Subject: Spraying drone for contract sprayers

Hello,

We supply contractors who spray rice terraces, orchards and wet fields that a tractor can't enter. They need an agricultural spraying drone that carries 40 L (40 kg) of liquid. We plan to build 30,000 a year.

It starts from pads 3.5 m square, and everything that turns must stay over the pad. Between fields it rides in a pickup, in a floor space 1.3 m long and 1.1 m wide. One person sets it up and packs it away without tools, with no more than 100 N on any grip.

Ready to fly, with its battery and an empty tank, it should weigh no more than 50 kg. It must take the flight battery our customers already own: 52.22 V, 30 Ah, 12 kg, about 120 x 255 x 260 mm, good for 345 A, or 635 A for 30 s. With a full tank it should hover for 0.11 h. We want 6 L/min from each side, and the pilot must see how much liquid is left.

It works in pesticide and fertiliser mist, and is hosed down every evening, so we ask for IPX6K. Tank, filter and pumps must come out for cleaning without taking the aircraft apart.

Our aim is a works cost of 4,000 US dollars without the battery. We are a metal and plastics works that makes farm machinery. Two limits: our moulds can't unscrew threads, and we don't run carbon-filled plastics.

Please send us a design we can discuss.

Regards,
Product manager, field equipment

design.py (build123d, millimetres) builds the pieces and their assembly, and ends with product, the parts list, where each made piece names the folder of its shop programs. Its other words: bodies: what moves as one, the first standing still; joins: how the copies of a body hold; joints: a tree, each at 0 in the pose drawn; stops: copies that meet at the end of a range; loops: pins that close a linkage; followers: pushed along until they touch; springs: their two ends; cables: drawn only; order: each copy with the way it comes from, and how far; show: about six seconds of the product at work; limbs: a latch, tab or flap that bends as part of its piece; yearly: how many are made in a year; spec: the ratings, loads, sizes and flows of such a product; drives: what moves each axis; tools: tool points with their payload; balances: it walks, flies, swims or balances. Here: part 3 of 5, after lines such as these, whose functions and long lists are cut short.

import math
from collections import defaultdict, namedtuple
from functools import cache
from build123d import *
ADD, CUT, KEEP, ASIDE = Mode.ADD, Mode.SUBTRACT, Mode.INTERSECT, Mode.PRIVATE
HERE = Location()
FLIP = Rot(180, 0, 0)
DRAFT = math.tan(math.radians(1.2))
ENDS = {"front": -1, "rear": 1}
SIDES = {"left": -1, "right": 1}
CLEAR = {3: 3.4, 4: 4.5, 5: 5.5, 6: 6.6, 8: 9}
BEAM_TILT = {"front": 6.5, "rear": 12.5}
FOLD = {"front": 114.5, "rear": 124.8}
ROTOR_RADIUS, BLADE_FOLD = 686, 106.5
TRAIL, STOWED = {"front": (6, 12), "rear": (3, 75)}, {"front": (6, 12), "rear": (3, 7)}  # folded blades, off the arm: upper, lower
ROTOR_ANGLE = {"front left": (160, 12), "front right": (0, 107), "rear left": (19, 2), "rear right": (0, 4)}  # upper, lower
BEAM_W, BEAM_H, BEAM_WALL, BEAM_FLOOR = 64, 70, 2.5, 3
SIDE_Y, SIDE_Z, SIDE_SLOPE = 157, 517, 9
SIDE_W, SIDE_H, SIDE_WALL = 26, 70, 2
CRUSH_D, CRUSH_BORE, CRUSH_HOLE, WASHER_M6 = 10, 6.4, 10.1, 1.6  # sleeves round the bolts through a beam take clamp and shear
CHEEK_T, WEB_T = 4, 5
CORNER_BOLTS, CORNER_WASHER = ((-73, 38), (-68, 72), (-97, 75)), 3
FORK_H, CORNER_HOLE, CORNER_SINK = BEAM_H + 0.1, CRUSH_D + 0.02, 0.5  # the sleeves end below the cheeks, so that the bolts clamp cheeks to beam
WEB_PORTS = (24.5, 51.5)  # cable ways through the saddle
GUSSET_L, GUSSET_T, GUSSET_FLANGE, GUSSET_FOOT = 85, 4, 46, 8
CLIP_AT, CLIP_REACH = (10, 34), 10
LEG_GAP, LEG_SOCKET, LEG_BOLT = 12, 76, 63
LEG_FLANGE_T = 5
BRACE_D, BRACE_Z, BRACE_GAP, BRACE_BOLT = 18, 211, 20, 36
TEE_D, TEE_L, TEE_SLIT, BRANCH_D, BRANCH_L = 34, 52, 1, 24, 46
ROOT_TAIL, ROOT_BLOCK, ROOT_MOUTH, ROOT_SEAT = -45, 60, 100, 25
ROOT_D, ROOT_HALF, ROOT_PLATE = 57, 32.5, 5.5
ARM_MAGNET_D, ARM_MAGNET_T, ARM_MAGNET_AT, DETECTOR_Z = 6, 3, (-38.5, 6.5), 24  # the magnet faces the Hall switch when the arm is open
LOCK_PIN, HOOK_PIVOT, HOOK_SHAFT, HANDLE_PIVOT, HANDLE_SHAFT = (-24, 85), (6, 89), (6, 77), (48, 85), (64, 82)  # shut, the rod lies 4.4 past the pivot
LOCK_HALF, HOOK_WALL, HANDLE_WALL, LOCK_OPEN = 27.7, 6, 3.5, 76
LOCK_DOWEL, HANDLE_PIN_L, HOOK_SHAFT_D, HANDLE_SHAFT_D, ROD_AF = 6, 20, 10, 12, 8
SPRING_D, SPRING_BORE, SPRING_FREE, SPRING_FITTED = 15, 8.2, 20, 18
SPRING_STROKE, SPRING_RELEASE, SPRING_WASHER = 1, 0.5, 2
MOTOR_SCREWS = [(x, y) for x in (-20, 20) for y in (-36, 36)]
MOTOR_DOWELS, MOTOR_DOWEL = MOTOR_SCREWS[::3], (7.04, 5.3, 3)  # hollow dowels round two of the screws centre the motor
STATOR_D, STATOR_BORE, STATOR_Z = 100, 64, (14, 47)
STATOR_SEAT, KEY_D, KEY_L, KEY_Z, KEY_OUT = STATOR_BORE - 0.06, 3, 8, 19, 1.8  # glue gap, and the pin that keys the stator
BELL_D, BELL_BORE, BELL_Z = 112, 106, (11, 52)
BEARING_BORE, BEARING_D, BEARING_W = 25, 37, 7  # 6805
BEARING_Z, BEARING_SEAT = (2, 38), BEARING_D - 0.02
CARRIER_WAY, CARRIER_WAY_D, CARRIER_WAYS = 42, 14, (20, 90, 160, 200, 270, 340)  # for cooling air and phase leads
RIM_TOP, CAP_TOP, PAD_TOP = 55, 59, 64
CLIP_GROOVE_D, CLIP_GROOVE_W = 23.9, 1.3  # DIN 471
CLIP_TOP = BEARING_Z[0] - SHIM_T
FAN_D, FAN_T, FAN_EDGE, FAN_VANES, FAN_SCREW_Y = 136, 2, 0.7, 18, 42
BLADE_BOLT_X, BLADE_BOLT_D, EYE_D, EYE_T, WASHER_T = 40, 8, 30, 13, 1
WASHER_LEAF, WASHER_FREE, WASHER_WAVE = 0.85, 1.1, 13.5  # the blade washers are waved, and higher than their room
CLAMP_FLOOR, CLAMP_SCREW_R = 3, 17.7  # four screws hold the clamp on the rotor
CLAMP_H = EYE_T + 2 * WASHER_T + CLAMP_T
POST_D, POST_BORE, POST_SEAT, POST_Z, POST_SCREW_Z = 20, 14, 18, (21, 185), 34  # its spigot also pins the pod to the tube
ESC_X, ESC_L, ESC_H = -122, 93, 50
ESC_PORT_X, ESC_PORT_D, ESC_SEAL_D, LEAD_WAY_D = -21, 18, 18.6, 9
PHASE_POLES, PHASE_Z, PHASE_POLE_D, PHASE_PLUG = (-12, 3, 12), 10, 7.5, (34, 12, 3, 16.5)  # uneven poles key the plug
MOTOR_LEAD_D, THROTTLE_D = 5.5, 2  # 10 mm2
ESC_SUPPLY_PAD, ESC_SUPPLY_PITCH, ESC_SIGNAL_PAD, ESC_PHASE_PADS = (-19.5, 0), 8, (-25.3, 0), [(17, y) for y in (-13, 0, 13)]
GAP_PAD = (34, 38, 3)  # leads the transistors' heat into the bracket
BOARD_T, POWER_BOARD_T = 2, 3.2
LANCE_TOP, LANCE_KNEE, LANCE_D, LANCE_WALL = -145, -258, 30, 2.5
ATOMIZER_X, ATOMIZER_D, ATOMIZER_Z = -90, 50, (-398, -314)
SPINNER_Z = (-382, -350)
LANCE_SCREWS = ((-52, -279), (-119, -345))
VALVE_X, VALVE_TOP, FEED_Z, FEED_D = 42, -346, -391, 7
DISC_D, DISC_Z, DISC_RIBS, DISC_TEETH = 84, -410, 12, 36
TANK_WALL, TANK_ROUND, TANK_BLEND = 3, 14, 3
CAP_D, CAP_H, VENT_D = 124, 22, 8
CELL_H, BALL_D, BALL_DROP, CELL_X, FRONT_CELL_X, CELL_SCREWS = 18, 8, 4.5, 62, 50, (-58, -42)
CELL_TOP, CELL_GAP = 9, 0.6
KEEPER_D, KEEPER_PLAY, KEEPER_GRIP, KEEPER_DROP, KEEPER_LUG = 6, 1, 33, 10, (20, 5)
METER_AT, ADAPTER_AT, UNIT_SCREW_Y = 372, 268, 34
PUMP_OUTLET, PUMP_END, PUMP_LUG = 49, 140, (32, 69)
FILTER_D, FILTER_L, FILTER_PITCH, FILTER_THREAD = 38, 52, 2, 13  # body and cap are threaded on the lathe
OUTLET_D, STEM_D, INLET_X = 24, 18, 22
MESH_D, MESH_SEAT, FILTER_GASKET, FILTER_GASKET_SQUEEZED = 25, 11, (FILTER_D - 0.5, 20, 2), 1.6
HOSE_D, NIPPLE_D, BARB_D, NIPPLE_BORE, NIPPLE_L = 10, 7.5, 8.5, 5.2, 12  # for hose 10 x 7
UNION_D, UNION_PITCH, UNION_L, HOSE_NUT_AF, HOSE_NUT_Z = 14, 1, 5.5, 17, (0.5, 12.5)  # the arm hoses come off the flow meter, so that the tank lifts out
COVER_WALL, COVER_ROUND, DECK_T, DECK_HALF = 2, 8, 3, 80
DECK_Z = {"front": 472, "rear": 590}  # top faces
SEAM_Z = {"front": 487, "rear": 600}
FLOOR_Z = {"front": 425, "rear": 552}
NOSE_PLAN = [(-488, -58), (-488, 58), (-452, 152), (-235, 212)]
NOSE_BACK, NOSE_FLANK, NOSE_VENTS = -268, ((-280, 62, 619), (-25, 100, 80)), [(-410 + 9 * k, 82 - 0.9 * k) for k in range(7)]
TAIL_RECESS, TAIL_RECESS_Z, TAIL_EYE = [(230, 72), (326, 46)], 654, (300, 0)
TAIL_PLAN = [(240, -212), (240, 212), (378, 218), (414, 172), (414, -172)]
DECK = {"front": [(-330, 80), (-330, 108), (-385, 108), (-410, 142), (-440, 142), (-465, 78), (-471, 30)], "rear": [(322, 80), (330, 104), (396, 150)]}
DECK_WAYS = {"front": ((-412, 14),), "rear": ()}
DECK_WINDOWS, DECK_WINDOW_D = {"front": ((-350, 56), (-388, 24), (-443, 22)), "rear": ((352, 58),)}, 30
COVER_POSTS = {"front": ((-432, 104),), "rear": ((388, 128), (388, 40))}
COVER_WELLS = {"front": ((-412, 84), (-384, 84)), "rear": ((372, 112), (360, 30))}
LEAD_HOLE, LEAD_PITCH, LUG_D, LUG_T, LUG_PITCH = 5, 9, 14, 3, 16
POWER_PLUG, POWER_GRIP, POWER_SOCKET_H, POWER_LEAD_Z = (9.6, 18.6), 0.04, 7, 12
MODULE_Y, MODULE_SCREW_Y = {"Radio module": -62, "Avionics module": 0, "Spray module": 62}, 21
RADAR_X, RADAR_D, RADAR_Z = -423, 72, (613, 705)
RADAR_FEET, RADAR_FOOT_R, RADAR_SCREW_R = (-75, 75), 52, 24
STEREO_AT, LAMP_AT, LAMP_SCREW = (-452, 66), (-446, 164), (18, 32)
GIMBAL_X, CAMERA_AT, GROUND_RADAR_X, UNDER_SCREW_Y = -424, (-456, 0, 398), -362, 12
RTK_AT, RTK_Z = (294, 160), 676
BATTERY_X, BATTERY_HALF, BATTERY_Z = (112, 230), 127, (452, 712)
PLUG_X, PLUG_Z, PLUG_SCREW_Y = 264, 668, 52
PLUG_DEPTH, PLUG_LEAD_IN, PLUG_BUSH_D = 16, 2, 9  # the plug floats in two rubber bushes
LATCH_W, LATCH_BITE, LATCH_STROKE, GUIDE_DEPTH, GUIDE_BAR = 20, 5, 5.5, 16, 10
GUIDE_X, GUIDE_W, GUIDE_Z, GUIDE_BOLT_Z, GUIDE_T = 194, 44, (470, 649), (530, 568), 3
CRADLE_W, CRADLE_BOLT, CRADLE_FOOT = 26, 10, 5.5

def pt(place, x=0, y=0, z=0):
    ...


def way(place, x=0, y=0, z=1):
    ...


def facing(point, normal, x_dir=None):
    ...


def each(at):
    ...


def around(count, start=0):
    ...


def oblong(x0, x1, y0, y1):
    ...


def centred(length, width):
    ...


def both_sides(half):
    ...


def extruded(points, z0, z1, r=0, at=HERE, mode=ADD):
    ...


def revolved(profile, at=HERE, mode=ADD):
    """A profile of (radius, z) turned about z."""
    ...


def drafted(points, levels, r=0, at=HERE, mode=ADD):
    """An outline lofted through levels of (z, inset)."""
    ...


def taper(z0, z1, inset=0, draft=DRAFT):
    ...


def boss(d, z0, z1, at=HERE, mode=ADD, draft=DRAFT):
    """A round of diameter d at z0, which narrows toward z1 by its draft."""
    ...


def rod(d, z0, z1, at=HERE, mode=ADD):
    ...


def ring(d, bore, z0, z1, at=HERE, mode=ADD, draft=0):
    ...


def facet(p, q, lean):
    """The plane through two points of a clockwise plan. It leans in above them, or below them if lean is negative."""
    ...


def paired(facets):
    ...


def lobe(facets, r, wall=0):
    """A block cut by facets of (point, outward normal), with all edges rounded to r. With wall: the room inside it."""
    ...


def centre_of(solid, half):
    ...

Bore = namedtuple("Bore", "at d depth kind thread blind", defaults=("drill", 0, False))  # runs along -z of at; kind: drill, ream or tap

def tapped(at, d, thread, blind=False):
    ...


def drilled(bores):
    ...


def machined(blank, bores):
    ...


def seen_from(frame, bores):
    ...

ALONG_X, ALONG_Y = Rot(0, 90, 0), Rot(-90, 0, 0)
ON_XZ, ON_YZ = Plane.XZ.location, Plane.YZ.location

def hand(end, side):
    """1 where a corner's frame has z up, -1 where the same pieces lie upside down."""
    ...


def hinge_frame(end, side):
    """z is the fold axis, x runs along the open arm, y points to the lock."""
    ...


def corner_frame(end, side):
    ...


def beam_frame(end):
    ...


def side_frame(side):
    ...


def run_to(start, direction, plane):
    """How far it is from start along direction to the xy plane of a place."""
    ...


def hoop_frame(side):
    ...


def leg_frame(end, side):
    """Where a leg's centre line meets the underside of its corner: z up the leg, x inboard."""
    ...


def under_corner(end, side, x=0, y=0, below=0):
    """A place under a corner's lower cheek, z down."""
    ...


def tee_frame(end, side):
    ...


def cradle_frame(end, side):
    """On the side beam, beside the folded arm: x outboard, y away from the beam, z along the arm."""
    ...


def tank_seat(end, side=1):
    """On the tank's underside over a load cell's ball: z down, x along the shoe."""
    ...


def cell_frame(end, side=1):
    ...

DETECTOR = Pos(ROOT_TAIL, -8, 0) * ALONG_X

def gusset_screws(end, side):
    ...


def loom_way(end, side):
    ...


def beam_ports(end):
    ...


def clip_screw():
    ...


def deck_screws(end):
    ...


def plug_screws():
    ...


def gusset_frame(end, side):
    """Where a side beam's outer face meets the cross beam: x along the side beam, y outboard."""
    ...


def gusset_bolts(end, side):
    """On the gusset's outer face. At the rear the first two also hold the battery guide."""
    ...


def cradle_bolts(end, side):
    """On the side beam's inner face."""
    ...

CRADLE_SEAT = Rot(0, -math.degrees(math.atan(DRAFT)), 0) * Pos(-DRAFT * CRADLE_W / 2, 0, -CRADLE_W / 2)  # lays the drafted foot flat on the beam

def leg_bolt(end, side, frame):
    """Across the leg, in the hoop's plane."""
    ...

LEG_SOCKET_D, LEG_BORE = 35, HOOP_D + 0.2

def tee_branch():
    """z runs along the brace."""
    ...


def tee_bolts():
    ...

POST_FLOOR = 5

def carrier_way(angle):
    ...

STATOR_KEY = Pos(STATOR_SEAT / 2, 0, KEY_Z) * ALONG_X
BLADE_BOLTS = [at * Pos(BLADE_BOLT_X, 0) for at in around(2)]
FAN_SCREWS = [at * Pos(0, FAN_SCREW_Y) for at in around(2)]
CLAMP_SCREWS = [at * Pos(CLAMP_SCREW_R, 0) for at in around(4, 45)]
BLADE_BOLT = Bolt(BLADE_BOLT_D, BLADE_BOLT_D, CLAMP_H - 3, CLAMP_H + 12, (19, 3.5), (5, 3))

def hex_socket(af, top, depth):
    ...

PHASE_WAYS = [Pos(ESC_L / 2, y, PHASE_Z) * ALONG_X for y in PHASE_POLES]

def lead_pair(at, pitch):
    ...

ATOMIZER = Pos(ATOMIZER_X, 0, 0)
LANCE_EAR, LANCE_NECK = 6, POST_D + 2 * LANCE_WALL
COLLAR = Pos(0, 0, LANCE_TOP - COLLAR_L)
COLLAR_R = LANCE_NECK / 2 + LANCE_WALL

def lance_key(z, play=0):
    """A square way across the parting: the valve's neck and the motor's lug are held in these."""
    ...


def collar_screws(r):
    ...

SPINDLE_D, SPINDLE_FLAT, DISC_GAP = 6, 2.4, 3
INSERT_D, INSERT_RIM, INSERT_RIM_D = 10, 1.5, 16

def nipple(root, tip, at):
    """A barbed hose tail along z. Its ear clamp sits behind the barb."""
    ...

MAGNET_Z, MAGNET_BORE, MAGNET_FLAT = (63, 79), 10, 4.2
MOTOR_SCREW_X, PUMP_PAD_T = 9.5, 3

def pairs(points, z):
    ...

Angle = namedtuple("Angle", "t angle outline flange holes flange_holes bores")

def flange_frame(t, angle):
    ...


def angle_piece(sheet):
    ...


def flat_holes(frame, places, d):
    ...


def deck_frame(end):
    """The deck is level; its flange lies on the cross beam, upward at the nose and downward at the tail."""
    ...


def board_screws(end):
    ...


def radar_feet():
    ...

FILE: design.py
def lamp_screws():
    return pairs([(LAMP_AT[0] + LAMP_SCREW[0], LAMP_AT[1] - LAMP_SCREW[1])], DECK_Z["front"])


def deck_sheet(end):
    frame, angle, top = deck_frame(end), 90 - BEAM_TILT[end], DECK_Z[end]
    outline = both_sides([(0, DECK_HALF), *[(abs(x - frame.position.X), y, 3) for x, y in DECK[end]]])
    taps = board_screws(end) + pairs(COVER_WELLS[end], top) + (radar_feet() + pairs([STEREO_AT], top) + lamp_screws() if end == "front" else [])
    screws = flat_holes(frame * flange_frame(DECK_T, angle), deck_screws(end), CLEAR[4])
    holes = [hole for places, d in ((COVER_POSTS, CLEAR[5]), (DECK_WAYS, LEAD_WAY_D), (DECK_WINDOWS, DECK_WINDOW_D)) for hole in flat_holes(frame, pairs(places[end], top), d)]
    return Angle(DECK_T, angle, outline, round(9 - screws[0][0]), holes, screws, seen_from(frame, [tapped(at, 3, DECK_T + 1) for at in taps]))


def make_nose_deck():
    return angle_piece(deck_sheet("front"))


def make_tail_deck():
    return angle_piece(deck_sheet("rear"))


@cache
def cover_skin(end, up, wall=0):
    """The body of an upper (1) or lower (-1) cover, run on past the seam."""
    past = ((0, 0, SEAM_Z[end] - up * 20), (0, 0, -up))
    floor = ((0, 0, FLOOR_Z[end]), (0, 0, -1))
    plan = [(x, y, SEAM_Z[end]) for x, y in (NOSE_PLAN if end == "front" else TAIL_PLAN)]
    walls = [facet(p, q, (1.2 if p[0] == q[0] else 4) * up) for p, q in zip(plan, plan[1:])]
    if end == "front":
        back = ((NOSE_BACK + 40, 0, 0), (1, 0, 0))
        if up < 0:
            chin = [facet(Vector(p) - (0, 0, 14), Vector(q) - (0, 0, 14), -40) for p, q in zip(plan, plan[1:])]
            return lobe(paired(walls + [(tuple(p), n) for p, n in chin]) + [back, floor, past], COVER_ROUND, wall)
        wings = lobe(paired(walls + [((-452, 120, 524), (-20, 8, 22))]) + [back, past, ((-250, 0, 582), (-26, 0, 100))], COVER_ROUND, wall)
        hump = lobe(paired(walls[:2] + [NOSE_FLANK]) + [back, past, ((-280, 0, 619), (-33, 0, 100))], COVER_ROUND, wall)
        return wings + hump
    if up < 0:
        return lobe(paired(walls) + [floor, past, ((410, 0, 574), (1, 0, -1))], COVER_ROUND, wall)
    shared = [past, ((388, 0, 660), (1, 0, 1))]
    eaves = [((0, 186, 672), (1, 14, 20))]
    middle = lobe(paired(walls + [((RTK_AT[0], *eaves[0][0][1:]), eaves[0][1])]) + shared + [((RTK_AT[0], 0, 662), (1, 0, 14))], COVER_ROUND, wall)
    wing = lobe(walls + shared + [((RTK_AT[0], *eaves[0][0][1:]), eaves[0][1]), ((RTK_AT[0], 0, 672), (1, 0, 14)), ((0, 88, 662), (0, -1, 1)), ((0, 60, 0), (0, -1, 0))], COVER_ROUND, wall)
    pads = revolved([(0, 640), (29 - wall, 640), (26 - wall, RTK_Z - wall, 3 - wall), (0, RTK_Z - wall)], pairs([RTK_AT], 0), ASIDE)
    recess = drafted(both_sides(TAIL_RECESS), taper(TAIL_RECESS_Z - wall, TAIL_RECESS_Z + 14, 8 - 0.4 * wall, -1), 12, mode=ASIDE)
    return centre_of(middle, 120) + wing + wing.mirror(Plane.XZ) + pads - recess


def vent_frame(side):
    """Inside the nose cover, behind the middle of its row of vents."""
    (x, y, z), (a, b, c) = NOSE_FLANK
    face = facing((x, side * y, z), (-a, -side * b, -c)) * Pos(0, 0, COVER_WALL)
    first, last = (p + Vector(0, 0, run_to(p, (0, 0, 1), face)) for p in (Vector(x, side * y) for x, y in (NOSE_VENTS[0], NOSE_VENTS[-1])))
    return facing((first + last) / 2, way(face), last - first)


def cover_wells(end):
    return [at * FLIP for at in pairs(COVER_WELLS[end], DECK_Z[end] - DECK_T)]


def rtk_screws():
    return [at * Pos(x, 0) for at in pairs([RTK_AT], RTK_Z) for x in (-12, 12)]


def chin_screws():
    return pairs([(GIMBAL_X, UNDER_SCREW_Y), (GROUND_RADAR_X, UNDER_SCREW_Y)], FLOOR_Z["front"])


def cover_openings(end, up):
    """All that is cut out of a cover. Each opening widens toward the seam."""
    seam = SEAM_Z[end]
    levels = taper(seam - up, seam + up * 150, draft=2 * DRAFT)
    bay = [(-200, 270), (-412, 270), (-387, 163), (-338, 112), (-324, 112)] if end == "front" else [(200, 270), (474 if up > 0 else 545, 270), (340, 104), (316, 84)]
    frame = drafted(both_sides(bay), levels, 3, mode=ASIDE)
    openings = [frame.split(Plane(beam_frame(end) * Pos(0, 0, BEAM_H / 2 + 16)), Keep.BOTTOM) if up > 0 else frame]
    if up < 0:
        openings += boss(CLEAR[3] + 0.3, -0.5, COVER_WALL + 0.5, cover_wells(end), ASIDE)
    if end == "front":
        openings += drafted(centred(52, 32), levels, 4, pairs([LAMP_AT], 0), ASIDE)
        openings += rod(17, -50, -10, [at * ALONG_X for at in pairs([STEREO_AT], seam)], ASIDE)
        if up > 0:
            openings += [drafted(both_sides([(-190, 280), (-252, 280), (-252, 160), (NOSE_BACK - 6, 136)]), levels, mode=ASIDE), boss(92, 530, 640, Pos(RADAR_X, 0), ASIDE)]
            openings += drafted(centred(5, 13), taper(seam + 110, seam + 50, draft=-DRAFT), 1.5, pairs(NOSE_VENTS, 0), ASIDE)
        else:
            openings += rod(CLEAR[3], -0.5, COVER_WALL + 0.5, chin_screws(), ASIDE) + rod(6, -0.5, COVER_WALL + 0.5, [Pos(x, 0, FLOOR_Z[end]) for x in (GIMBAL_X, GROUND_RADAR_X)], ASIDE)
    elif up > 0:
        openings += [drafted(oblong(220, PLUG_X + 17, -46, 46), levels, 4, mode=ASIDE)]
        openings += rod(CLEAR[3], -COVER_WALL - 0.5, 0.5, rtk_screws(), ASIDE) + rod(8, -COVER_WALL - 0.5, 0.5, pairs([RTK_AT], RTK_Z), ASIDE)
    return openings


def cover(end, up):
    posts, wells = pairs(COVER_POSTS[end], DECK_Z[end]), cover_wells(end)
    room = cover_skin(end, up, COVER_WALL)
    with BuildPart() as part:
        add(cover_skin(end, up))
        add(room if up > 0 else room - boss(11.4, 0, 70, wells, ASIDE, -DRAFT), mode=CUT)
        split(bisect_by=Plane((0, 0, SEAM_Z[end]), z_dir=(0, 0, up)))
        if up > 0:
            for post in posts:
                tube = revolved([(3, 0), (5, 0), (5.8, 85), (2.25, 85), (3, 7)], post, ASIDE)
                add(tube & cover_skin(end, up))
            if end == "rear":
                drafted(centred(11, 28), taper(TAIL_RECESS_Z, TAIL_RECESS_Z + 3), 3, Pos(TAIL_EYE))
                drafted(centred(8, 25), taper(TAIL_RECESS_Z + 3, TAIL_RECESS_Z), 1.5, Pos(TAIL_EYE), CUT)
        else:
            boss(7.6, COVER_WALL, 70, wells, CUT, -DRAFT)
        for opening in cover_openings(end, up):
            add(opening, mode=CUT)
    return part.part


def make_nose_cover():
    return cover("front", 1)


def make_nose_tray():
    return cover("front", -1)


def make_tail_cover():
    return cover("rear", 1)


def make_tail_tray():
    return cover("rear", -1)


RADAR_SCREWS = [at * Pos(RADAR_SCREW_R, 0) for at in around(3)]
MOUNT_H, MOUNT_WALL = RADAR_Z[0] - DECK_Z["front"], 2.5


def radar_mount_openings():
    return [*rod(CLEAR[4], MOUNT_H - 3, MOUNT_H + 0.5, RADAR_SCREWS, ASIDE), rod(14, MOUNT_H - 3, MOUNT_H + 0.5, mode=ASIDE),
            *rod(CLEAR[3], 0, 3.5, [Rot(0, 0, angle) * Pos(RADAR_FOOT_R, 0) for angle in RADAR_FEET], ASIDE), drafted(oblong(30, 55, -22, 22), taper(-1, 44, draft=3 * DRAFT), mode=ASIDE)]


def make_radar_mount():
    with BuildPart() as part:
        revolved([(0, 0), (45.5, 0), (44, MOUNT_H - 50, 40), (RADAR_D / 2 + 1, MOUNT_H), (0, MOUNT_H)])
        drafted(oblong(40, RADAR_FOOT_R + 6, -7, 7), taper(0, 3), 4, [Rot(0, 0, angle) for angle in RADAR_FEET])
        revolved([(0, 0), (43.5, 0), (42, MOUNT_H - 50, 38), (RADAR_D / 2 - 0.7, MOUNT_H - MOUNT_WALL, 1), (0, MOUNT_H - MOUNT_WALL)], mode=CUT)
        add(radar_mount_openings(), mode=CUT)
    return part.part


# Bought parts

HEADS = {"ISO4762": {3: (5.5, 3), 4: (7, 4), 5: (8.5, 5), 6: (10, 6)}, "ISO7380": {3: (5.7, 1.65), 4: (7.6, 2.2), 5: (9.5, 2.75), 6: (10.5, 3.3)},
         "TAPPING": {2.9: (5.5, 2.4), 3.5: (6.6, 2.9)}}
NUTS = {3: (5.5, 2.4, 4), 4: (7, 3.2, 5), 5: (8, 4.7, 6.2), 6: (10, 5.2, 7), 10: (16, 8.4, 11.4)}


def screw(standard, d, length):
    head, high = HEADS[standard][d]
    crown = [(head / 2, high, 0.3)] if standard == "ISO4762" else [(head / 2, 0.2 * high), (0.36 * head, high, 0.5 * high)]
    with BuildPart() as part:
        revolved([(0, -length), (d / 2 - 0.4, -length), (d / 2, 0.4 - length), (d / 2, 0), (head / 2, 0), *crown, (0, high)])
        hex_socket(0.6 * d, high, 0.55 * high)
    return part.part


def lock_nut(d):
    af, body, high = NUTS[d]
    with BuildPart() as part:
        with BuildSketch():
            RegularPolygon(af / 2, 6, major_radius=False)
        extrude(amount=body)
        boss(0.93 * af, body, high, draft=0.3)
        rod(d, 0, high, mode=CUT)
    return part.part


def turned(profile):
    with BuildPart() as part:
        revolved(profile)
    return part.part


def dowel(d, length):
    return turned([(0, 0), (0.4 * d, 0), (d / 2, d / 10), (d / 2, length - d / 10), (0.4 * d, length), (0, length)])


def make_stator():
    """36 wound teeth on a 100 x 33 stack."""
    with BuildPart() as part:
        ring(STATOR_D, STATOR_BORE, *STATOR_Z)
        extruded(oblong(36, 48, -2.6, 2.6), STATOR_Z[0] - 3.5, STATOR_Z[1] + 3.5, at=around(36))
        extruded(both_sides([(38, 0.6), (48, 1.4), (51, 1)]), *STATOR_Z, at=around(36, 5), mode=CUT)  # air passes between the coils
        extruded(oblong(0, STATOR_BORE / 2 + KEY_OUT + 0.2, -KEY_D / 2 - 0.03, KEY_D / 2 + 0.03), *STATOR_Z, mode=CUT)
    return part.part


def make_magnet_bell():
    """Steel ring with 42 magnets."""
    with BuildPart() as part:
        ring(BELL_D, BELL_BORE, *BELL_Z)
        extruded(oblong(STATOR_D / 2 + 0.6, BELL_BORE / 2 + 0.5, -3.2, 3.2), *STATOR_Z, at=around(42))
    return part.part


def make_circlip():
    with BuildPart() as part:
        ring(28.6, CLIP_GROOVE_D, CLIP_TOP - 1.2, CLIP_TOP)
        extruded(oblong(0, 20, -2, 2), 0, 3, mode=CUT)
    return part.part


def threads(places, d, depth):
    return [tapped(at, d, depth, True) for at in places]


def cell_height(end):
    return (pt(tank_seat(end), 0, 0, BALL_DROP) - cell_frame(end).position).length


BOUGHT_THREADS = {
    "Module": threads([Pos(0, s * MODULE_SCREW_Y) * FLIP for s in (-1, 1)], 3, 6),
    "Radar": threads([at * FLIP for at in RADAR_SCREWS], 4, 9),
    "RTK antenna": threads([Pos(x, 0) * FLIP for x in (-12, 12)], 3, 8),
    "Chin": threads([Pos(0, s * UNDER_SCREW_Y) for s in (-1, 1)], 3, 7),
    "Stereo camera": [],
    "Insert": threads([Pos(0, 0, INSERT_RIM)], 4, 8),
    "Pump stator": threads([Pos(x, 0, PUMP_END - 2.5) for x in (-MOTOR_SCREW_X, MOTOR_SCREW_X)], 3, 4.5),
}


def load_cell(end):
    """A bending beam with a ball that stands in a shoe of the tank. Overloaded, it lands on the frame."""
    high = cell_height(end)
    with BuildPart() as part:
        extruded([(-66, 0), (-34, 0), (-34, CELL_GAP), (8, CELL_GAP), (8, CELL_TOP), (-66, CELL_TOP)], -9, 9, at=ON_XZ)
        rod(4, -9, 9, [Pos(x, 0, 4.8) * ALONG_Y for x in (-24, -14)], CUT)
        rod(6.5, CELL_TOP, high)
        with Locations((0, 0, high)):
            Sphere(BALL_D / 2)
        drilled([Bore(Pos(x, 0, CELL_TOP), CLEAR[4], CELL_TOP) for x in CELL_SCREWS])
    return part.part


def make_weld_boss():
    """Spun into its hole until body and rim fuse with the tank's wall; its thread is blind."""
    r, rim = INSERT_D / 2, INSERT_RIM_D / 2
    return machined(turned([(0, -12), (r - 1, -12), (r, -TANK_WALL - 1), (r, 0), (rim, 0), (rim, INSERT_RIM), (0, INSERT_RIM)]), BOUGHT_THREADS["Insert"])


def make_keeper_pin():
    r, grip = KEEPER_D / 2, KEEPER_GRIP
    return turned([(0, -grip - 3.5), (r - 0.6, -grip - 3.5), (r + 0.4, -grip - 0.8), (r, -grip - 0.1), (r, 0), (6.5, 0), (6.5, 2), (4, 4), (4, 8), (7, 10), (7, 12, 1), (0, 12)])


def make_hose_clamp():
    """As crimped on the hose, from the nipple's tip."""
    with BuildPart() as part:
        rod(HOSE_D + 0.6, -11, -5)
        extruded(oblong(-2, 2, 0, HOSE_D / 2 + 2.5), -11, -5, 0.8)
        rod(HOSE_D - 0.6, -11, -5, mode=CUT)
    return part.part

def make_port_seal():
    """Seals a controller's port, and grips each tail."""
    with BuildPart() as part:
        revolved([(0, 0), (ESC_SEAL_D / 2, 0), (ESC_SEAL_D / 2, -3), (ESC_PORT_D / 2 - 0.5, -4), (0, -4)], Pos(ESC_PORT_X, 0))
        rod(MOTOR_LEAD_D, -4, 0, [Pos(p) for p in lead_pair(Pos(ESC_SUPPLY_PAD), ESC_SUPPLY_PITCH)], CUT)
        rod(THROTTLE_D, -4, 0, Pos(ESC_SIGNAL_PAD), CUT)
    return part.part


PHASE_FACE = Pos(ESC_L / 2, 0, PHASE_Z) * ON_YZ


def make_phase_socket():
    length, width, flange, _ = PHASE_PLUG
    with BuildPart() as part:
        extruded(centred(length, width), 0, flange, 3, PHASE_FACE)
        rod(PHASE_POLE_D + 0.15, -3, 0, PHASE_WAYS)
        rod(6, flange, flange + 8, PHASE_WAYS)
    return part.part


def make_phase_plug():
    length, width, flange, back = PHASE_PLUG
    with BuildPart() as part:
        extruded(centred(length, width), flange, back, 3, PHASE_FACE)
        rod(6, flange, flange + 8.5, PHASE_WAYS, CUT)
    return part.part


POWER_POLES = [Pos(p) for p in lead_pair(HERE, LEAD_PITCH)]


def power_nose(inset=0):
    """One bevelled corner keys it."""
    return drafted([(-3.6, -8), (3.6, -8), (3.6, 5), (0.6, 8), (-3.6, 8)], [(POWER_SOCKET_H, inset), (POWER_SOCKET_H + 8, inset)], mode=ASIDE)


def make_power_socket():
    with BuildPart() as part:
        extruded(centred(*POWER_PLUG), 0, POWER_SOCKET_H, 2)
        add(power_nose())
        rod(LEAD_HOLE - 0.2, -POWER_BOARD_T, 0, POWER_POLES)
    return part.part


def make_power_plug():
    with BuildPart() as part:
        extruded(centred(*POWER_PLUG), POWER_SOCKET_H, POWER_LEAD_Z + 5.5, 2)
        add(power_nose(POWER_GRIP), mode=CUT)
    return part.part


def make_ring_terminal():
    barrel, half = Pos(-11, 0, 6.7) * Rot(0, -60, 0), LUG_D / 2 - 0.5
    with BuildPart() as part:
        extruded(oblong(-16, half, -half, half), 0, LUG_T, 6)
        rod(12, 0, 14, barrel)
        rod(CLEAR[6], 0, LUG_T, mode=CUT)
    return part.part


def make_vent_membrane():
    with BuildPart() as part:
        extruded(centred(72, 25), 0, 0.4, 2)
    return part.part


def make_tank_grommet():
    """The stem that is pushed through it squeezes its wall by a seventh."""
    r, bore = OUTLET_D / 2, STEM_D / 2 - 0.5
    return turned([(bore, 3), (r + 3, 3), (r + 3, 0), (r, 0), (r, -TANK_WALL), (r + 0.8, -TANK_WALL - 0.4), (r - 1, -TANK_WALL - 2), (bore, -TANK_WALL - 2)])


def make_cap_vent():
    r, bore = VENT_D / 2 + 0.25, 2.25
    return turned([(bore, -1), (r - 0.6, -1), (r + 0.5, 1.8), (r, 2), (r, 5), (10, 5), (9, 10, 2), (bore, 10)])


def grommet(hole, bore, length):
    r = 0.51 * hole
    return turned([(bore / 2, 1), (r + 0.7, 1), (r + 0.7, 0), (r, 0), (r, -length), (bore / 2, -length)])


def make_filter_mesh():
    length = FILTER_L - MESH_SEAT
    with BuildPart() as part:
        ring(MESH_D, MESH_D - 2.4, 0, length)
        extruded(oblong(0, MESH_D, -7, 7), 5, length - 3, at=around(4), mode=CUT)  # wire cloth covers these windows
    return part.part


def make_cable_clamp():
    loop = Pos(0, -CLIP_REACH, 4.6) * ALONG_X
    with BuildPart() as part:
        extruded(oblong(-5, 5, -CLIP_REACH, 5), 0, 2)
        rod(9, -5, 5, loop)
        rod(6.2, -5, 5, loop, CUT)
        rod(CLEAR[4], 0, 2, mode=CUT)
    return part.part


def make_level_gauge():
    r = STEM_D / 2
    return turned([(0, 9), (8, 9), (8, 5), (13, 5), (13, 3), (r, 3), (r, -5.2), (r + 0.6, -5.6), (r - 1, -9), (3, -9), (3, -12), (8, -12), (8, -30), (3, -30), (3, -46), (0, -46)])


UNIT_EAR_T = 3


def tank_unit(length, high, nipples):
    with BuildPart() as part:
        drafted(centred(length, 54), [(0, 0), (high - 2, 0), (high, 2)], 4)
        extruded(centred(14, 2 * UNIT_SCREW_Y + 12), 0, UNIT_EAR_T, 5)
        if nipples:
            ports = [Pos(0, y, high / 2) * ALONG_X for y in (-METER_PORT_Y, METER_PORT_Y)]
            nipple(0, length / 2 + NIPPLE_L, ports + [at * FLIP for at in ports])
            rod(NIPPLE_BORE, -length, length, ports, CUT)
        drilled([Bore(Pos(0, s * UNIT_SCREW_Y, UNIT_EAR_T), CLEAR[4], UNIT_EAR_T) for s in (-1, 1)])
    return part.part


METER_L, METER_H, METER_PORT_Y = 60, 24, 15
METER_INLETS, METER_OUTLETS = ([Pos(0, s * METER_PORT_Y, METER_H / 2) * ALONG_X * half * Pos(0, 0, METER_L / 2) for s in SIDES.values()] for half in (HERE, FLIP))


def make_flow_meter():
    with BuildPart() as part:
        add(tank_unit(METER_L, METER_H, True))
        ring(UNION_D, NIPPLE_BORE, 0, UNION_L, METER_OUTLETS)
    return part.part


def make_hose_nut():
    """Its cone presses the hose onto the barb."""
    (z0, z1), r, lip = HOSE_NUT_Z, UNION_D / 2, HOSE_D / 2
    with BuildPart() as part:
        with BuildSketch(Plane.XY.offset(z0)):
            RegularPolygon(HOSE_NUT_AF / 2, 6, major_radius=False, rotation=30)
        extrude(amount=z1 - z0)
        revolved([(0, z0), (r, z0), (r, UNION_L + 1), (lip + 0.3, UNION_L + 2), (lip - 0.3, z1), (0, z1)], mode=CUT)
    return part.part


def make_pump_stator():
    top = PUMP_END - 2.5
    return machined(turned([(0, 102), (15, 102), (15, top - 9), (18, top - 9), (18, top), (0, top)]), BOUGHT_THREADS["Pump stator"])


def make_pump_rotor():
    return turned([(0, 91), (13, 91), (13, 96), (18.5, 96), (18.5, 127.5), (15.4, 127.5), (15.4, 101.9), (0, 101.9)])


def o_ring(bore, cord):
    with BuildPart() as part:
        Torus((bore + cord) / 2, cord / 2)
    return part.part


def make_inner_magnet():
    with BuildPart() as part:
        ring(20, MAGNET_BORE, *MAGNET_Z)
        extruded(oblong(MAGNET_FLAT, 8, -4, 4), *MAGNET_Z)
    return part.part


def make_atomizer_stator():
    (z0, z1), r = SPINNER_Z, ATOMIZER_D / 2 - LANCE_WALL
    with BuildPart() as part:
        revolved([(SPINDLE_D / 2 + 0.05, z0), (r - 3, z0), (r, z0 + 3), (r, z1 - 3), (r - 2, z1), (0, z1), (0, z0 + 20), (SPINDLE_D / 2 + 0.05, z0 + 20)])
        add(ATOMIZER.inverse() * lance_key((z0 + z1) / 2))
    return part.part


SPINDLE_THREAD = threads([Pos(0, 0, DISC_Z + 3) * FLIP], 3, 7)


def make_atomizer_spindle():
    with BuildPart() as part:
        rod(SPINDLE_D, DISC_Z + 3, SPINNER_Z[0] + 19.9)
        extruded(oblong(SPINDLE_FLAT, 5, -5, 5), DISC_Z, DISC_Z + 10, mode=CUT)
        drilled(SPINDLE_THREAD)
    return part.part


def make_drip_valve():
    feed, upright, spout = Pos(0, 0, FEED_Z) * ALONG_X, Pos(VALVE_X, 0), Pos(10.5, 0)
    with BuildPart() as part:
        revolved([(0, FEED_Z - 6), (6, FEED_Z - 6, 3), (6, -376), (9, -374), (9, VALVE_TOP - NIPPLE_L, 1), (0, VALVE_TOP - NIPPLE_L)], upright)
        nipple(VALVE_TOP - NIPPLE_L, VALVE_TOP, upright)
        rod(FEED_D - 0.4, 7, VALVE_X, feed)
        add(ATOMIZER.inverse() * lance_key(FEED_Z))
        rod(11, 19.1, VALVE_X, feed)
        rod(11, 14, 15.45, feed)
        rod(6, DISC_Z + 8, FEED_Z, spout)
        for place, z0, z1 in ((upright, FEED_Z - 3, VALVE_TOP), (spout, DISC_Z, FEED_Z)):
            rod(4.4, z0, z1, place, CUT)
        rod(5, 8, VALVE_X, feed, CUT)
    return part.part


def make_link_antenna():
    bore = POST_D / 2 - 0.3
    return turned([(bore, LANCE_TOP), (14, LANCE_TOP), (12.5, -195, 30), (8, -215, 30), (7, -272, 5), (0, -272), (0, -POST_Z[1]), (bore, -POST_Z[1])])


def make_gap_pad():
    with BuildPart() as part:
        Box(*GAP_PAD, align=(Align.CENTER, Align.CENTER, Align.MIN))
    return part.part


def make_arm_detector():
    with BuildPart() as part:
        extruded(centred(18, 12), 0, 6, 2)
        rod(CLEAR[3], 0, 6, mode=CUT)
    return part.part


def make_module():
    with BuildPart() as part:
        extruded(centred(30, 52), 0, 16, 3)
        extruded(centred(28, 1.6), 16, 23, at=[Pos(0, 5 * k) for k in range(-4, 5)])
        drilled(BOUGHT_THREADS["Module"])
    return part.part


def make_radar():
    high = RADAR_Z[1] - RADAR_Z[0]
    return machined(turned([(0, 0), (RADAR_D / 2 + 1, 0), (RADAR_D / 2 - 0.5, high, 6), (0, high)]), BOUGHT_THREADS["Radar"])


def make_rtk_antenna():
    return machined(turned([(0, 0), (21, 0), (20, 28, 3), (0, 28)]), BOUGHT_THREADS["RTK antenna"])


def make_stereo_camera():
    lens = SEAM_Z["front"] - DECK_Z["front"]
    with BuildPart() as part:
        extruded(oblong(-16, 6, -8, 8), 0, UNIT_EAR_T, 2)
        extruded(oblong(-18, -5, -10, 10), 0, lens + 11, 2)
        revolved([(0, -30), (6, -30), (6, -32), (8, -32), (8, -10), (0, -10)], Pos(0, 0, lens) * ALONG_X)
        rod(CLEAR[3], 0, UNIT_EAR_T, mode=CUT)
    return part.part


def spotlight(side):
    """A finned upright lamp on a foot that reaches inboard to the deck."""
    x, y = LAMP_SCREW
    with BuildPart() as part:
        drafted(oblong(-13, 13, -16, 52), [(-18, 2), (-15, 0), (4, 0)], 7, ON_YZ)
        extruded(oblong(-8, 8, -10, 46), -18, -16.5, 5, ON_YZ, CUT)
        extruded(oblong(4, 16, -11, 11), 0, 2, at=[Pos(0, 0, z) for z in range(-8, 47, 6)])
        extruded([(2, 0), (x + 6, 0), (x + 6, -side * (y + 6), 4), (x - 7, -side * (y + 6), 4)], 0, UNIT_EAR_T)
        rod(CLEAR[3], 0, UNIT_EAR_T, Pos(x, -side * y), CUT)
    return part.part


def make_gimbal():
    x, z = CAMERA_AT[0] - GIMBAL_X, CAMERA_AT[2] - FLOOR_Z["front"]
    with BuildPart() as part:
        extruded(oblong(-10, 12, -27, 27), -11, 0, 4)
        extruded([(-10, -1), (10, -1), (10, -12), (x + 4, z - 12, 9), (x - 13, z - 2, 9)], 17.1, 27, at=[ON_XZ, Pos(0, 44.1) * ON_XZ])
        drilled(BOUGHT_THREADS["Chin"])
    return part.part


def make_pilot_camera():
    with BuildPart() as part:
        revolved([(0, -17), (17, -17, 3), (17, 17, 3), (0, 17)], ALONG_Y)
        revolved([(0, -21), (7, -21), (8, -23), (11, -23), (12, 0), (0, 0)], ALONG_X)
    return part.part


def make_ground_radar():
    with BuildPart() as part:
        drafted(centred(64, 104), [(0, 0), (-20, 0), (-28, 7)], 12)
        drilled(BOUGHT_THREADS["Chin"])
    return part.part


PLUG_FOOT_T, PLUG_BLADE = 5, (PLUG_X - 7, PLUG_X + 7, -36, 36)


def make_battery_plug():
    foot = beam_frame("rear") * Pos(0, 0, BEAM_H / 2)
    with BuildPart() as part:
        extruded(oblong(PLUG_X - 13, PLUG_X + 13, -42, 42), 600, PLUG_Z - 18, 4)
        split(bisect_by=Plane(foot))
        extruded(oblong(-28, -3, -PLUG_SCREW_Y - 7, PLUG_SCREW_Y + 7), 0, PLUG_FOOT_T, 4, foot)
        drafted(oblong(*PLUG_BLADE), [(PLUG_Z - 18, 0), (PLUG_Z + PLUG_DEPTH - 2 * PLUG_LEAD_IN, 0), (PLUG_Z + PLUG_DEPTH, PLUG_LEAD_IN)], 3)
        rod(PLUG_BUSH_D, 0, PLUG_FOOT_T, plug_screws(), CUT)
    return part.part


def make_plug_bush():
    r, bore = PLUG_BUSH_D / 2, CLEAR[4] / 2
    return turned([(bore, 0), (r, 0), (r, PLUG_FOOT_T), (r + 2, PLUG_FOOT_T), (r + 2, PLUG_FOOT_T + 1), (bore, PLUG_FOOT_T + 1)])


LATCHES = [Pos(GUIDE_X, 0, GUIDE_Z[1]) * at * Pos(0, SIDE_Y - SIDE_W / 2 - GUIDE_BAR) for at in around(2, 180)]  # at the edge of each guide's bar, y outboard


def make_battery_latch():
    """Its spring, inside the battery, pushes it under the guide's bar; a finger on its top draws it back."""
    catch = -GUIDE_T - 0.5
    with BuildPart() as part:
        extruded([(-6, -19), (-1, -19), (LATCH_BITE, catch - 3), (LATCH_BITE, catch), (-1, catch), (-1, 44), (2, 52), (2, 58), (-6, 58), (-6, 40), (-25, 40), (-25, 44), (-29, 44),
                  (-29, 16), (-25, 16), (-25, 20), (-6, 20)], -LATCH_W / 2, LATCH_W / 2, at=ON_YZ)
    return part.part


def latch_pockets():
    back, head = -6 - LATCH_STROKE, -29 - LATCH_STROKE
    return extruded([(back, -19.1), (8, -19.1), (8, 70), (back, 70), (back, 40.1), (-25, 40.1), (-25, 44.1), (head, 44.1), (head, 15.9), (-25, 15.9), (-25, 19.9), (back, 19.9)],
                    -LATCH_W / 2 - 0.1, LATCH_W / 2 + 0.1, at=[at * ON_YZ for at in LATCHES], mode=ASIDE)


def make_battery():
    (x0, x1), (z0, z1) = BATTERY_X, BATTERY_Z
    case = both_sides([(x0, BATTERY_HALF - 18), (x0 + 18, BATTERY_HALF), (x1 - 18, BATTERY_HALF), (x1, BATTERY_HALF - 18)])
    runner, middle = GUIDE_W / 2 - GUIDE_T - 0.6, (x0 + x1) / 2
    wall = SIDE_Y - SIDE_W / 2
    with BuildPart() as part:
        drafted(case, [(z0, 4), (z0 + 6, 0), (z0 + 30, 0), (z0 + 33, 2), (z1 - 48, 2), (z1 - 45, 0), (z1 - 8, 0), (z1, 7)], 9)
        extruded(oblong(x1 - 10, PLUG_X + 16, -46, 46), PLUG_Z, z1 - 8, 6)
        drafted(oblong(*PLUG_BLADE), [(PLUG_Z, -PLUG_LEAD_IN), (PLUG_Z + PLUG_LEAD_IN, -0.2), (PLUG_Z + PLUG_DEPTH + 1, -0.2)], 3, mode=CUT)
        extruded(oblong(GUIDE_X - runner, GUIDE_X + runner, GUIDE_Z[0] + GUIDE_T + 0.15, GUIDE_Z[1] - 20), GUIDE_BAR + 0.3 - wall, wall - GUIDE_BAR - 0.3, 3, ON_XZ)
        extruded(centred(GUIDE_W, 2 * (wall - GUIDE_DEPTH - 0.5)), z0 + 20, GUIDE_Z[1] - 20, at=Pos(GUIDE_X, 0))  # lands that run on the guides' rims
        add(latch_pockets(), mode=CUT)
        extruded(oblong(middle - 34, middle + 34, -70, 70), z1 - 26, z1, 10, mode=CUT)
        extruded(oblong(middle - 11, middle + 11, z1 - 8, z1 + 5), -84, 84, 4, ON_XZ)  # handle
        extruded(oblong(x0 - 1, x0 + 4, -2.5, 2.5), z1 - 90, z1 - 58, at=[Pos(0, 12 * k) for k in range(-7, 8)], mode=CUT)  # cooling slots
    return part.part


# Layout, in the order of assembly

PLACES, BODIES = defaultdict(list), defaultdict(list, frame=[])
ORDER, JOINS, JOINTS, LOOPS, STOPS, DRIVES, FASTENERS = [], [], [], [], [], [], {}
SPRINGS, LIMBS, FOLLOWERS = [], [], []
DOWN, OUTWARD, SIDEWAYS = (0, 0, -1), (1, 0, 0), (0, 1, 0)


def put(steps, name, at, come=(0, 0, 1), travel=60, body="frame"):
    """Places copies of a piece, which come from a direction in their own coordinates. Gives the last copy's name."""
    by_way = defaultdict(list)
    for place in each(at):
        PLACES[name].append(place)
        copy = f"{name}-{len(PLACES[name])}"
        BODIES[body].append(copy)
        by_way[tuple(round(v, 5) + 0 for v in way(place, *come))].append(copy)
    steps += [{"put": names, "from": direction, "travel": travel} for direction, names in by_way.items()]
    return copy


def together(steps):
    """The last two pieces are one bought unit."""
    steps[-2:] = [{**steps[-2], "put": steps[-2]["put"] + steps[-1]["put"]}]


def fit(steps, name, group, at, come=(0, 0, 1), travel=80):
    steps += [{"group": name, "steps": group}, {"put": ["@" + name], "from": way(at, *come), "travel": travel}]


def screws(steps, d, length, at, lift=0, body="frame", standard="ISO7380", well=2):
    size = f"{d}x{length}" if standard == "TAPPING" else f"M{d}x{length}"
    name = {"ISO7380": "Screw", "ISO4762": "Cap screw", "TAPPING": "Tapping screw"}[standard] + " " + size
    FASTENERS[name] = f"{standard} {size}"
    return put(steps, name, [place * Pos(0, 0, lift) for place in each(at)], travel=length + well, body=body)


def bolts(steps, d, length, at, grip, body="frame", standard="ISO7380", well=2):
    screws(steps, d, length, at, 0, body, standard, well)
    FASTENERS[f"Nut M{d}"] = f"ISO10511 M{d}"
    put(steps, f"Nut M{d}", [place * Pos(0, 0, -grip) * FLIP for place in each(at)], travel=length - grip + 1, body=body)


def join(a, b, how):
    JOINS.append([a, b, how])
    return a


def hinge(name, on, at, axis=(0, 0, 1), **more):
    JOINTS.append({"name": name, "type": "hinge", "on": on, "moves": name, "at": at.position, "axis": way(at, *axis), **more})
    return name


def slide(name, on, at, axis, **more):
    return hinge(name, on, at, axis, type="slide", **more)


def corner_name(end, side):
    return f"{end} {'left' if side < 0 else 'right'}"


def corners_of_frame():
    return [(end, side, corner_name(end, side)) for end in ENDS for side in SIDES.values()]


def lay_cross_beam(steps, end):
    beam = put(steps, end.title() + " beam", beam_frame(end))
    for at in beam_ports(end)[:2 if end == "front" else 4]:  # the outer two at the front are open notches
        join(put(steps, "Port grommet", at, travel=8), beam, "press")
    for word, side in SIDES.items():
        angle = put(steps, "Front gusset" if end == "front" else "Rear gusset " + word, gusset_frame(end, side), OUTWARD)
        screws(steps, 6, 16, gusset_screws(end, side), GUSSET_FOOT)
        join(put(steps, "Loom grommet", loom_way(end, side) * Pos(0, 0, GUSSET_FOOT), travel=14), angle, "press")


def lay_frame():
    rear, through = [], GUSSET_T + SIDE_W
    lay_cross_beam(ORDER, "front")
    lay_cross_beam(rear, "rear")
    put(ORDER, "Side beam", [side_frame(side) for side in SIDES.values()], OUTWARD, 80)
    fit(ORDER, "rear frame", rear, side_frame(1), OUTWARD, 140)
    for side in SIDES.values():
        outer = gusset_bolts("rear", side) + gusset_bolts("front", side)
        inner, cradles = [at * Pos(0, 0, -through) * FLIP for at in outer], cradle_bolts("front", side) + cradle_bolts("rear", side)
        put(ORDER, "Crush sleeve", [at * FLIP for at in inner + cradles], DOWN, 30)
        put(ORDER, "Washer M6", inner[2:] + cradles, travel=5)
        bolts(ORDER, 6, 40, outer[2:], through + WASHER_M6)
        put(ORDER, "Battery guide", facing((GUIDE_X, side * (SIDE_Y - SIDE_W / 2), GUIDE_Z[0]), (0, -side, 0), (side, 0, 0)), travel=20)
        bolts(ORDER, 6, 45, [at * Pos(0, 0, GUIDE_T) for at in inner[:2]], through + GUIDE_T, well=20)
        for end in ENDS:
            put(ORDER, f"{end.title()} cradle", cradle_frame(end, side) * CRADLE_SEAT, OUTWARD)
            put(ORDER, "Nut M6", [at * FLIP * Pos(0, 0, SIDE_W + CRADLE_FOOT + 0.05) for at in cradle_bolts(end, side)], (1, 0, 0.1), 30)  # through the pocket's open side
        screws(ORDER, 6, 45, cradles, WASHER_M6)
    for end, side, name in corners_of_frame():
        up, root, steps = hand(end, side), hinge_frame(end, side), []
        housing = put(steps, "Hinge housing A" if up > 0 else "Hinge housing B", corner_frame(end, side))
        join(put(steps, "Port grommet", root * Pos(ROOT_TAIL - WEB_T, WEB_PORTS[1]) * ALONG_X * FLIP, travel=8), housing, "press")
        detector = root * Pos(0, 0, up * DETECTOR_Z) * DETECTOR
        put(steps, "Arm detector", detector)
        screws(steps, 3, 10, detector, 6)
        fit(ORDER, name + " corner", steps, corner_frame(end, side), OUTWARD)
        put(ORDER, "Corner sleeve", [under_corner(end, side, x, y, -CORNER_SINK) * FLIP for x, y in CORNER_BOLTS], travel=80)
    for end, side in (("front", 1), ("rear", -1), ("rear", 1)):
        put(ORDER, f"Load cell {end}", cell_frame(end, side))
        screws(ORDER, 4, 14, [cell_frame(end, side) * Pos(x, 0) for x in CELL_SCREWS], CELL_TOP)
    put(ORDER, "Cable clamp", clip_screw(), travel=12)
    screws(ORDER, 4, 8, clip_screw(), 2)


def lay_landing_gear():
    grip = BEAM_H + 2 * CHEEK_T
    for word, side in SIDES.items():
        steps = []
        put(steps, "Landing hoop", hoop_frame(side))
        for end in ENDS:
            leg = leg_frame(end, side)
            put(steps, f"Leg bracket {end} {word}", leg, travel=80)
            bolts(steps, 5, 45, leg_bolt(end, side, leg * Pos(0, 0, -LEG_BOLT)) * Pos(0, 0, LEG_SOCKET_D / 2 + 0.35), LEG_SOCKET_D + 0.7)
        fit(ORDER, f"{word} hoop", steps, HERE, DOWN)
        for end in ENDS:
            tops = [under_corner(end, side, x, y, -grip) * FLIP for x, y in CORNER_BOLTS]
            put(ORDER, "Heavy washer M6", tops, travel=5)
            bolts(ORDER, 6, 95, [at * Pos(0, 0, CORNER_WASHER) for at in tops], CORNER_WASHER + grip + LEG_FLANGE_T, standard="ISO4762")
    for end in ENDS:
        tees = [tee_frame(end, side) for side in SIDES.values()]
        put(ORDER, "Cross brace", facing((tees[0].position.X, 0, BRACE_Z), SIDEWAYS, way(tees[0] * tee_branch(), 1, 0, 0)), SIDEWAYS)
        for tee in tees:
            put(ORDER, "Tee half A", tee, SIDEWAYS, 20)
            put(ORDER, "Tee half B", tee, (0, -1, 0), 20)
            for at, d in zip(tee_bolts(), (TEE_D, BRANCH_D)):
                bolts(ORDER, 4, d + 6, tee * at, d)


def lay_motor(steps, name, base, seat, upper, arm, turn, angle):
    rotor = hinge(name + " rotor", arm, seat, (0, 0, turn))
    motor, bell = [], []
    carrier = put(motor, "Stator carrier", seat, body=arm)
    join(put(motor, "Motor grommet", seat * carrier_way(CARRIER_WAYS[3 if upper else 0]) * FLIP, travel=6, body=arm), carrier, "press")
    join(put(motor, "Stator key", seat * STATOR_KEY * Pos(0, 0, KEY_OUT - KEY_L), travel=10, body=arm), carrier, "press")
    stator = join(put(motor, "Stator", seat, body=arm), carrier, "glue")
    cap = put(bell, "Rotor cap", seat * angle, body=rotor)
    shaft = join(put(bell, "Motor shaft", seat, travel=70, body=rotor), cap, "press")
    magnets = join(put(bell, "Magnet bell", seat, DOWN, body=rotor), cap, "press")  # with retaining compound
    for z, come in zip(BEARING_Z, (DOWN, (0, 0, 1))):
        join(put(motor, "Bearing outer ring", seat * Pos(0, 0, z), come, 20, arm), carrier, "press")
        join(put(motor, "Bearing inner ring", seat * Pos(0, 0, z), body=rotor), shaft, "press")
        together(motor)
        if come == DOWN:  # takes the force of pressing the shaft in past the balls
            put(motor, "Bearing spacer", seat * Pos(0, 0, z + BEARING_W), body=rotor)
    fit(motor, name + " bell", bell, seat)
    put(motor, "Shaft shim", seat * Pos(0, 0, CLIP_TOP), DOWN, 10, rotor)
    join(put(motor, "Circlip", seat, DOWN, 10, rotor), shaft, "snap")
    for p in MOTOR_DOWELS:
        join(put(motor, "Motor dowel", seat * Pos(*p, -MOTOR_DOWEL[2] / 2), DOWN, 5, arm), carrier, "press")
    half = put(motor, "Motor base", base, DOWN, 20, arm)
    screws(motor, 5, 14, [seat * Pos(p) * FLIP for p in MOTOR_SCREWS], POST_FLOOR, arm, "ISO4762")
    fit(steps, name + " motor", motor, seat)
    DRIVES.append({"joint": rotor, "by": [stator, magnets], "rated": 15, "peak": 20, "speed": 13200})  # 0.2 N m/A at 77 and 100 A; the controllers hold it to 2,200 rpm
    return half


def lay_propeller(name, seat, turn, upper):
    rotor = name + " rotor"
    put(ORDER, "Fan cover", seat * Pos(0, 0, CAP_TOP), travel=90, body=rotor)
    screws(ORDER, 3, 8, [seat * at for at in FAN_SCREWS], CAP_TOP + FAN_T, rotor)
    for letter, at in zip("AB", BLADE_BOLTS):
        eye = seat * at * Pos(0, 0, PAD_TOP + WASHER_T + EYE_T / 2)
        put(ORDER, "Blade bush", seat * at * Pos(0, 0, PAD_TOP), body=rotor)
        put(ORDER, "Blade washer", eye * Pos(0, 0, -EYE_T / 2 - WASHER_T), body=rotor)
        one = put(ORDER, "Blade CCW" if turn > 0 else "Blade CW", eye * (HERE if upper else FLIP), (0, 0, 1) if upper else DOWN, body=f"{name} blade {letter}")
        washer = put(ORDER, "Blade washer", eye * Pos(0, 0, EYE_T / 2 + WASHER_T - WASHER_FREE), body=rotor)
        hinge(f"{name} blade {letter}", rotor, eye, range=[-BLADE_FOLD, BLADE_FOLD], holds_by=[washer, one])
    clamp = put(ORDER, "Blade clamp", seat * Pos(0, 0, PAD_TOP), travel=90, body=rotor)
    screws(ORDER, 4, 10, [seat * at for at in CLAMP_SCREWS], PAD_TOP + CLAMP_FLOOR, rotor, "ISO4762", CLAMP_H)
    put(ORDER, "Blade bolt", [seat * at * Pos(0, 0, PAD_TOP + CLAMP_H) for at in BLADE_BOLTS], travel=BLADE_BOLT.length + 2, body=rotor)
    if upper:
        join(put(ORDER, "Hub cap", seat * Pos(0, 0, PAD_TOP + CLAMP_H), body=rotor), clamp, "press")


def lay_lock(steps, name, root, arm, root_copy):
    handle, swivel, link, hook, group, lever = *(f"{name} {word}" for word in ("lock", "lock rod", "lock spring", "lock hook")), [], []
    slope = Rot(0, 0, math.degrees(math.atan2(HANDLE_SHAFT[1] - HOOK_SHAFT[1], HANDLE_SHAFT[0] - HOOK_SHAFT[0])))
    along = root * Pos(HANDLE_SHAFT) * slope * ALONG_X
    foot = along * Pos(0, 0, HANDLE_SHAFT_D / 2 + SPRING_WASHER)
    head = foot * Pos(0, 0, SPRING_FITTED)
    hook_copy = put(group, "Lock hook", root, body=hook)
    put(group, "Hook shaft", root * Pos(HOOK_SHAFT) * slope, body=link)
    rod_copy = put(group, "Lock rod", along, travel=20, body=link)  # its hexagon sets the pull at the grip to 90 N
    handle_copy = put(lever, "Lock handle", root, body=handle)
    shaft = put(lever, "Handle shaft", root * Pos(HANDLE_SHAFT) * slope, body=swivel)
    grip = join(put(lever, "Lock grip", root, OUTWARD, body=handle), handle_copy, "press")
    washer, stack = put(lever, "Lock washer", foot * Pos(0, 0, -SPRING_WASHER), (0, -1, 0), 25, swivel), []
    guide = put(stack, "Spring guide", foot * Pos(0, 0, SPRING_STROKE), body=link)
    spring = put(stack, "Lock spring", foot, travel=20, body=swivel)
    fit(lever, name + " springs", stack, foot, (0, -1, 0), 25)
    put(lever, "Lock washer", head, (0, -1, 0), 25, link)
    fit(group, name + " handle", lever, root * slope, OUTWARD, 70)
    put(group, "Nut M5", head * Pos(0, 0, SPRING_WASHER), travel=9, body=link)
    fit(steps, name + " linkage", group, root, SIDEWAYS, 40)
    join(put(steps, "Hook pin", root * Pos(*HOOK_PIVOT, -ROOT_HALF), travel=70, body=arm), root_copy, "press")
    for half in (HERE, FLIP):
        join(put(steps, "Handle pin", root * Pos(HANDLE_PIVOT) * half * Pos(0, 0, ROOT_HALF - HANDLE_PIN_L), travel=HANDLE_PIN_L + 2, body=arm), root_copy, "press")
    hinge(handle, arm, root * Pos(HANDLE_PIVOT), range=[0, LOCK_OPEN], after={arm: 0, link: SPRING_STROKE},
          holds_by=[hook_copy, hook_copy.replace("hook", "pin")])  # their pull holds it past dead centre
    hinge(swivel, handle, root * Pos(HANDLE_SHAFT))
    slide(link, swivel, along, DOWN, range=[-SPRING_RELEASE, SPRING_STROKE], after={handle: LOCK_OPEN})
    hinge(hook, arm, root * Pos(HOOK_PIVOT))
    LOOPS.append({"between": [link, hook], "at": pt(root, *HOOK_SHAFT), "axis": way(root)})
    SPRINGS.append({"copy": spring, "from": [swivel, foot.position], "to": [link, head.position]})
    STOPS.extend([{"joint": link, "at": -SPRING_RELEASE, "between": [rod_copy, shaft]}, {"joint": link, "at": SPRING_STROKE, "between": [guide, washer]}])
    return grip


def lay_lance(name, pod, arm):
    spinner, head, steps = hinge(name + " atomizer", arm, pod * ATOMIZER), pod * ATOMIZER, []
    put(steps, "Lance back", pod, body=arm)
    stator = put(steps, "Atomizer stator", head, SIDEWAYS, body=arm)
    spindle = put(steps, "Atomizer spindle", head, body=spinner)
    together(steps)
    put(steps, "Drip valve", head, SIDEWAYS, body=arm)
    put(steps, "Hose clamp", head * Pos(VALVE_X, 0, VALVE_TOP), travel=12, body=arm)
    put(steps, "Lance shell", pod, SIDEWAYS, body=arm)
    screws(steps, 2.9, 13, [pod * Pos(x, 0, z) * ALONG_Y for x, z in LANCE_SCREWS], LANCE_EAR, arm, "TAPPING")
    put(steps, "Lance collar", pod * COLLAR, travel=70, body=arm)
    fit(ORDER, name + " lance", steps, pod, DOWN)
    screws(ORDER, 3, 8, [pod * COLLAR * at for at in collar_screws(COLLAR_R)], body=arm)
    disc = []
    lower = put(disc, "Lower disc", head * Pos(0, 0, DISC_Z), body=spinner)
    join(put(disc, "Upper disc", head * Pos(0, 0, DISC_Z + 1.6 + DISC_GAP), body=spinner), lower, "weld")  # ultrasonic, on the ribs
    fit(ORDER, name + " disc", disc, head, DOWN, 30)
    screws(ORDER, 3, 8, head * Pos(0, 0, DISC_Z) * FLIP, body=spinner)
    DRIVES.append({"joint": spinner, "by": [stator, spindle], "rated": 0.15, "peak": 0.3, "speed": 84000})  # 6 L/min take 0.12 N m at 6,500 rpm


def spin(end, side, upper):
    """1 for a rotor that turns anticlockwise from above: the front right upper one does, and each neighbour opposes it."""
    return hand(end, side) * (1 if upper else -1)


def folded_blades(end, side, swings, turns=0):
    """Each clamp across its arm, both blades toward the hinge and swung out to the lock's side."""
    name, pose = corner_name(end, side), {}
    for level, angle, swing, up in zip(("upper", "lower"), ROTOR_ANGLE[name], swings, (1, -1)):
        to_arm = ((90 * up - angle) * hand(end, side) + 180) % 360 - 180
        pose.update({f"{name} {level} blade A": 90, f"{name} {level} blade B": -90, f"{name} {level} rotor": turns + to_arm - up * swing})
    return pose


def before_folding(end, side):
    """The front arm folds first, under the rear one."""
    first = {**before_folding("front", side), corner_name("front", side) + " arm": FOLD["front"]} if end == "rear" else {}
    lock = corner_name(end, side) + " lock"
    return {**folded_blades("rear", side, TRAIL["rear"]), **folded_blades("front", side, TRAIL["front"]), **first, lock: LOCK_OPEN, lock + " spring": -SPRING_RELEASE}
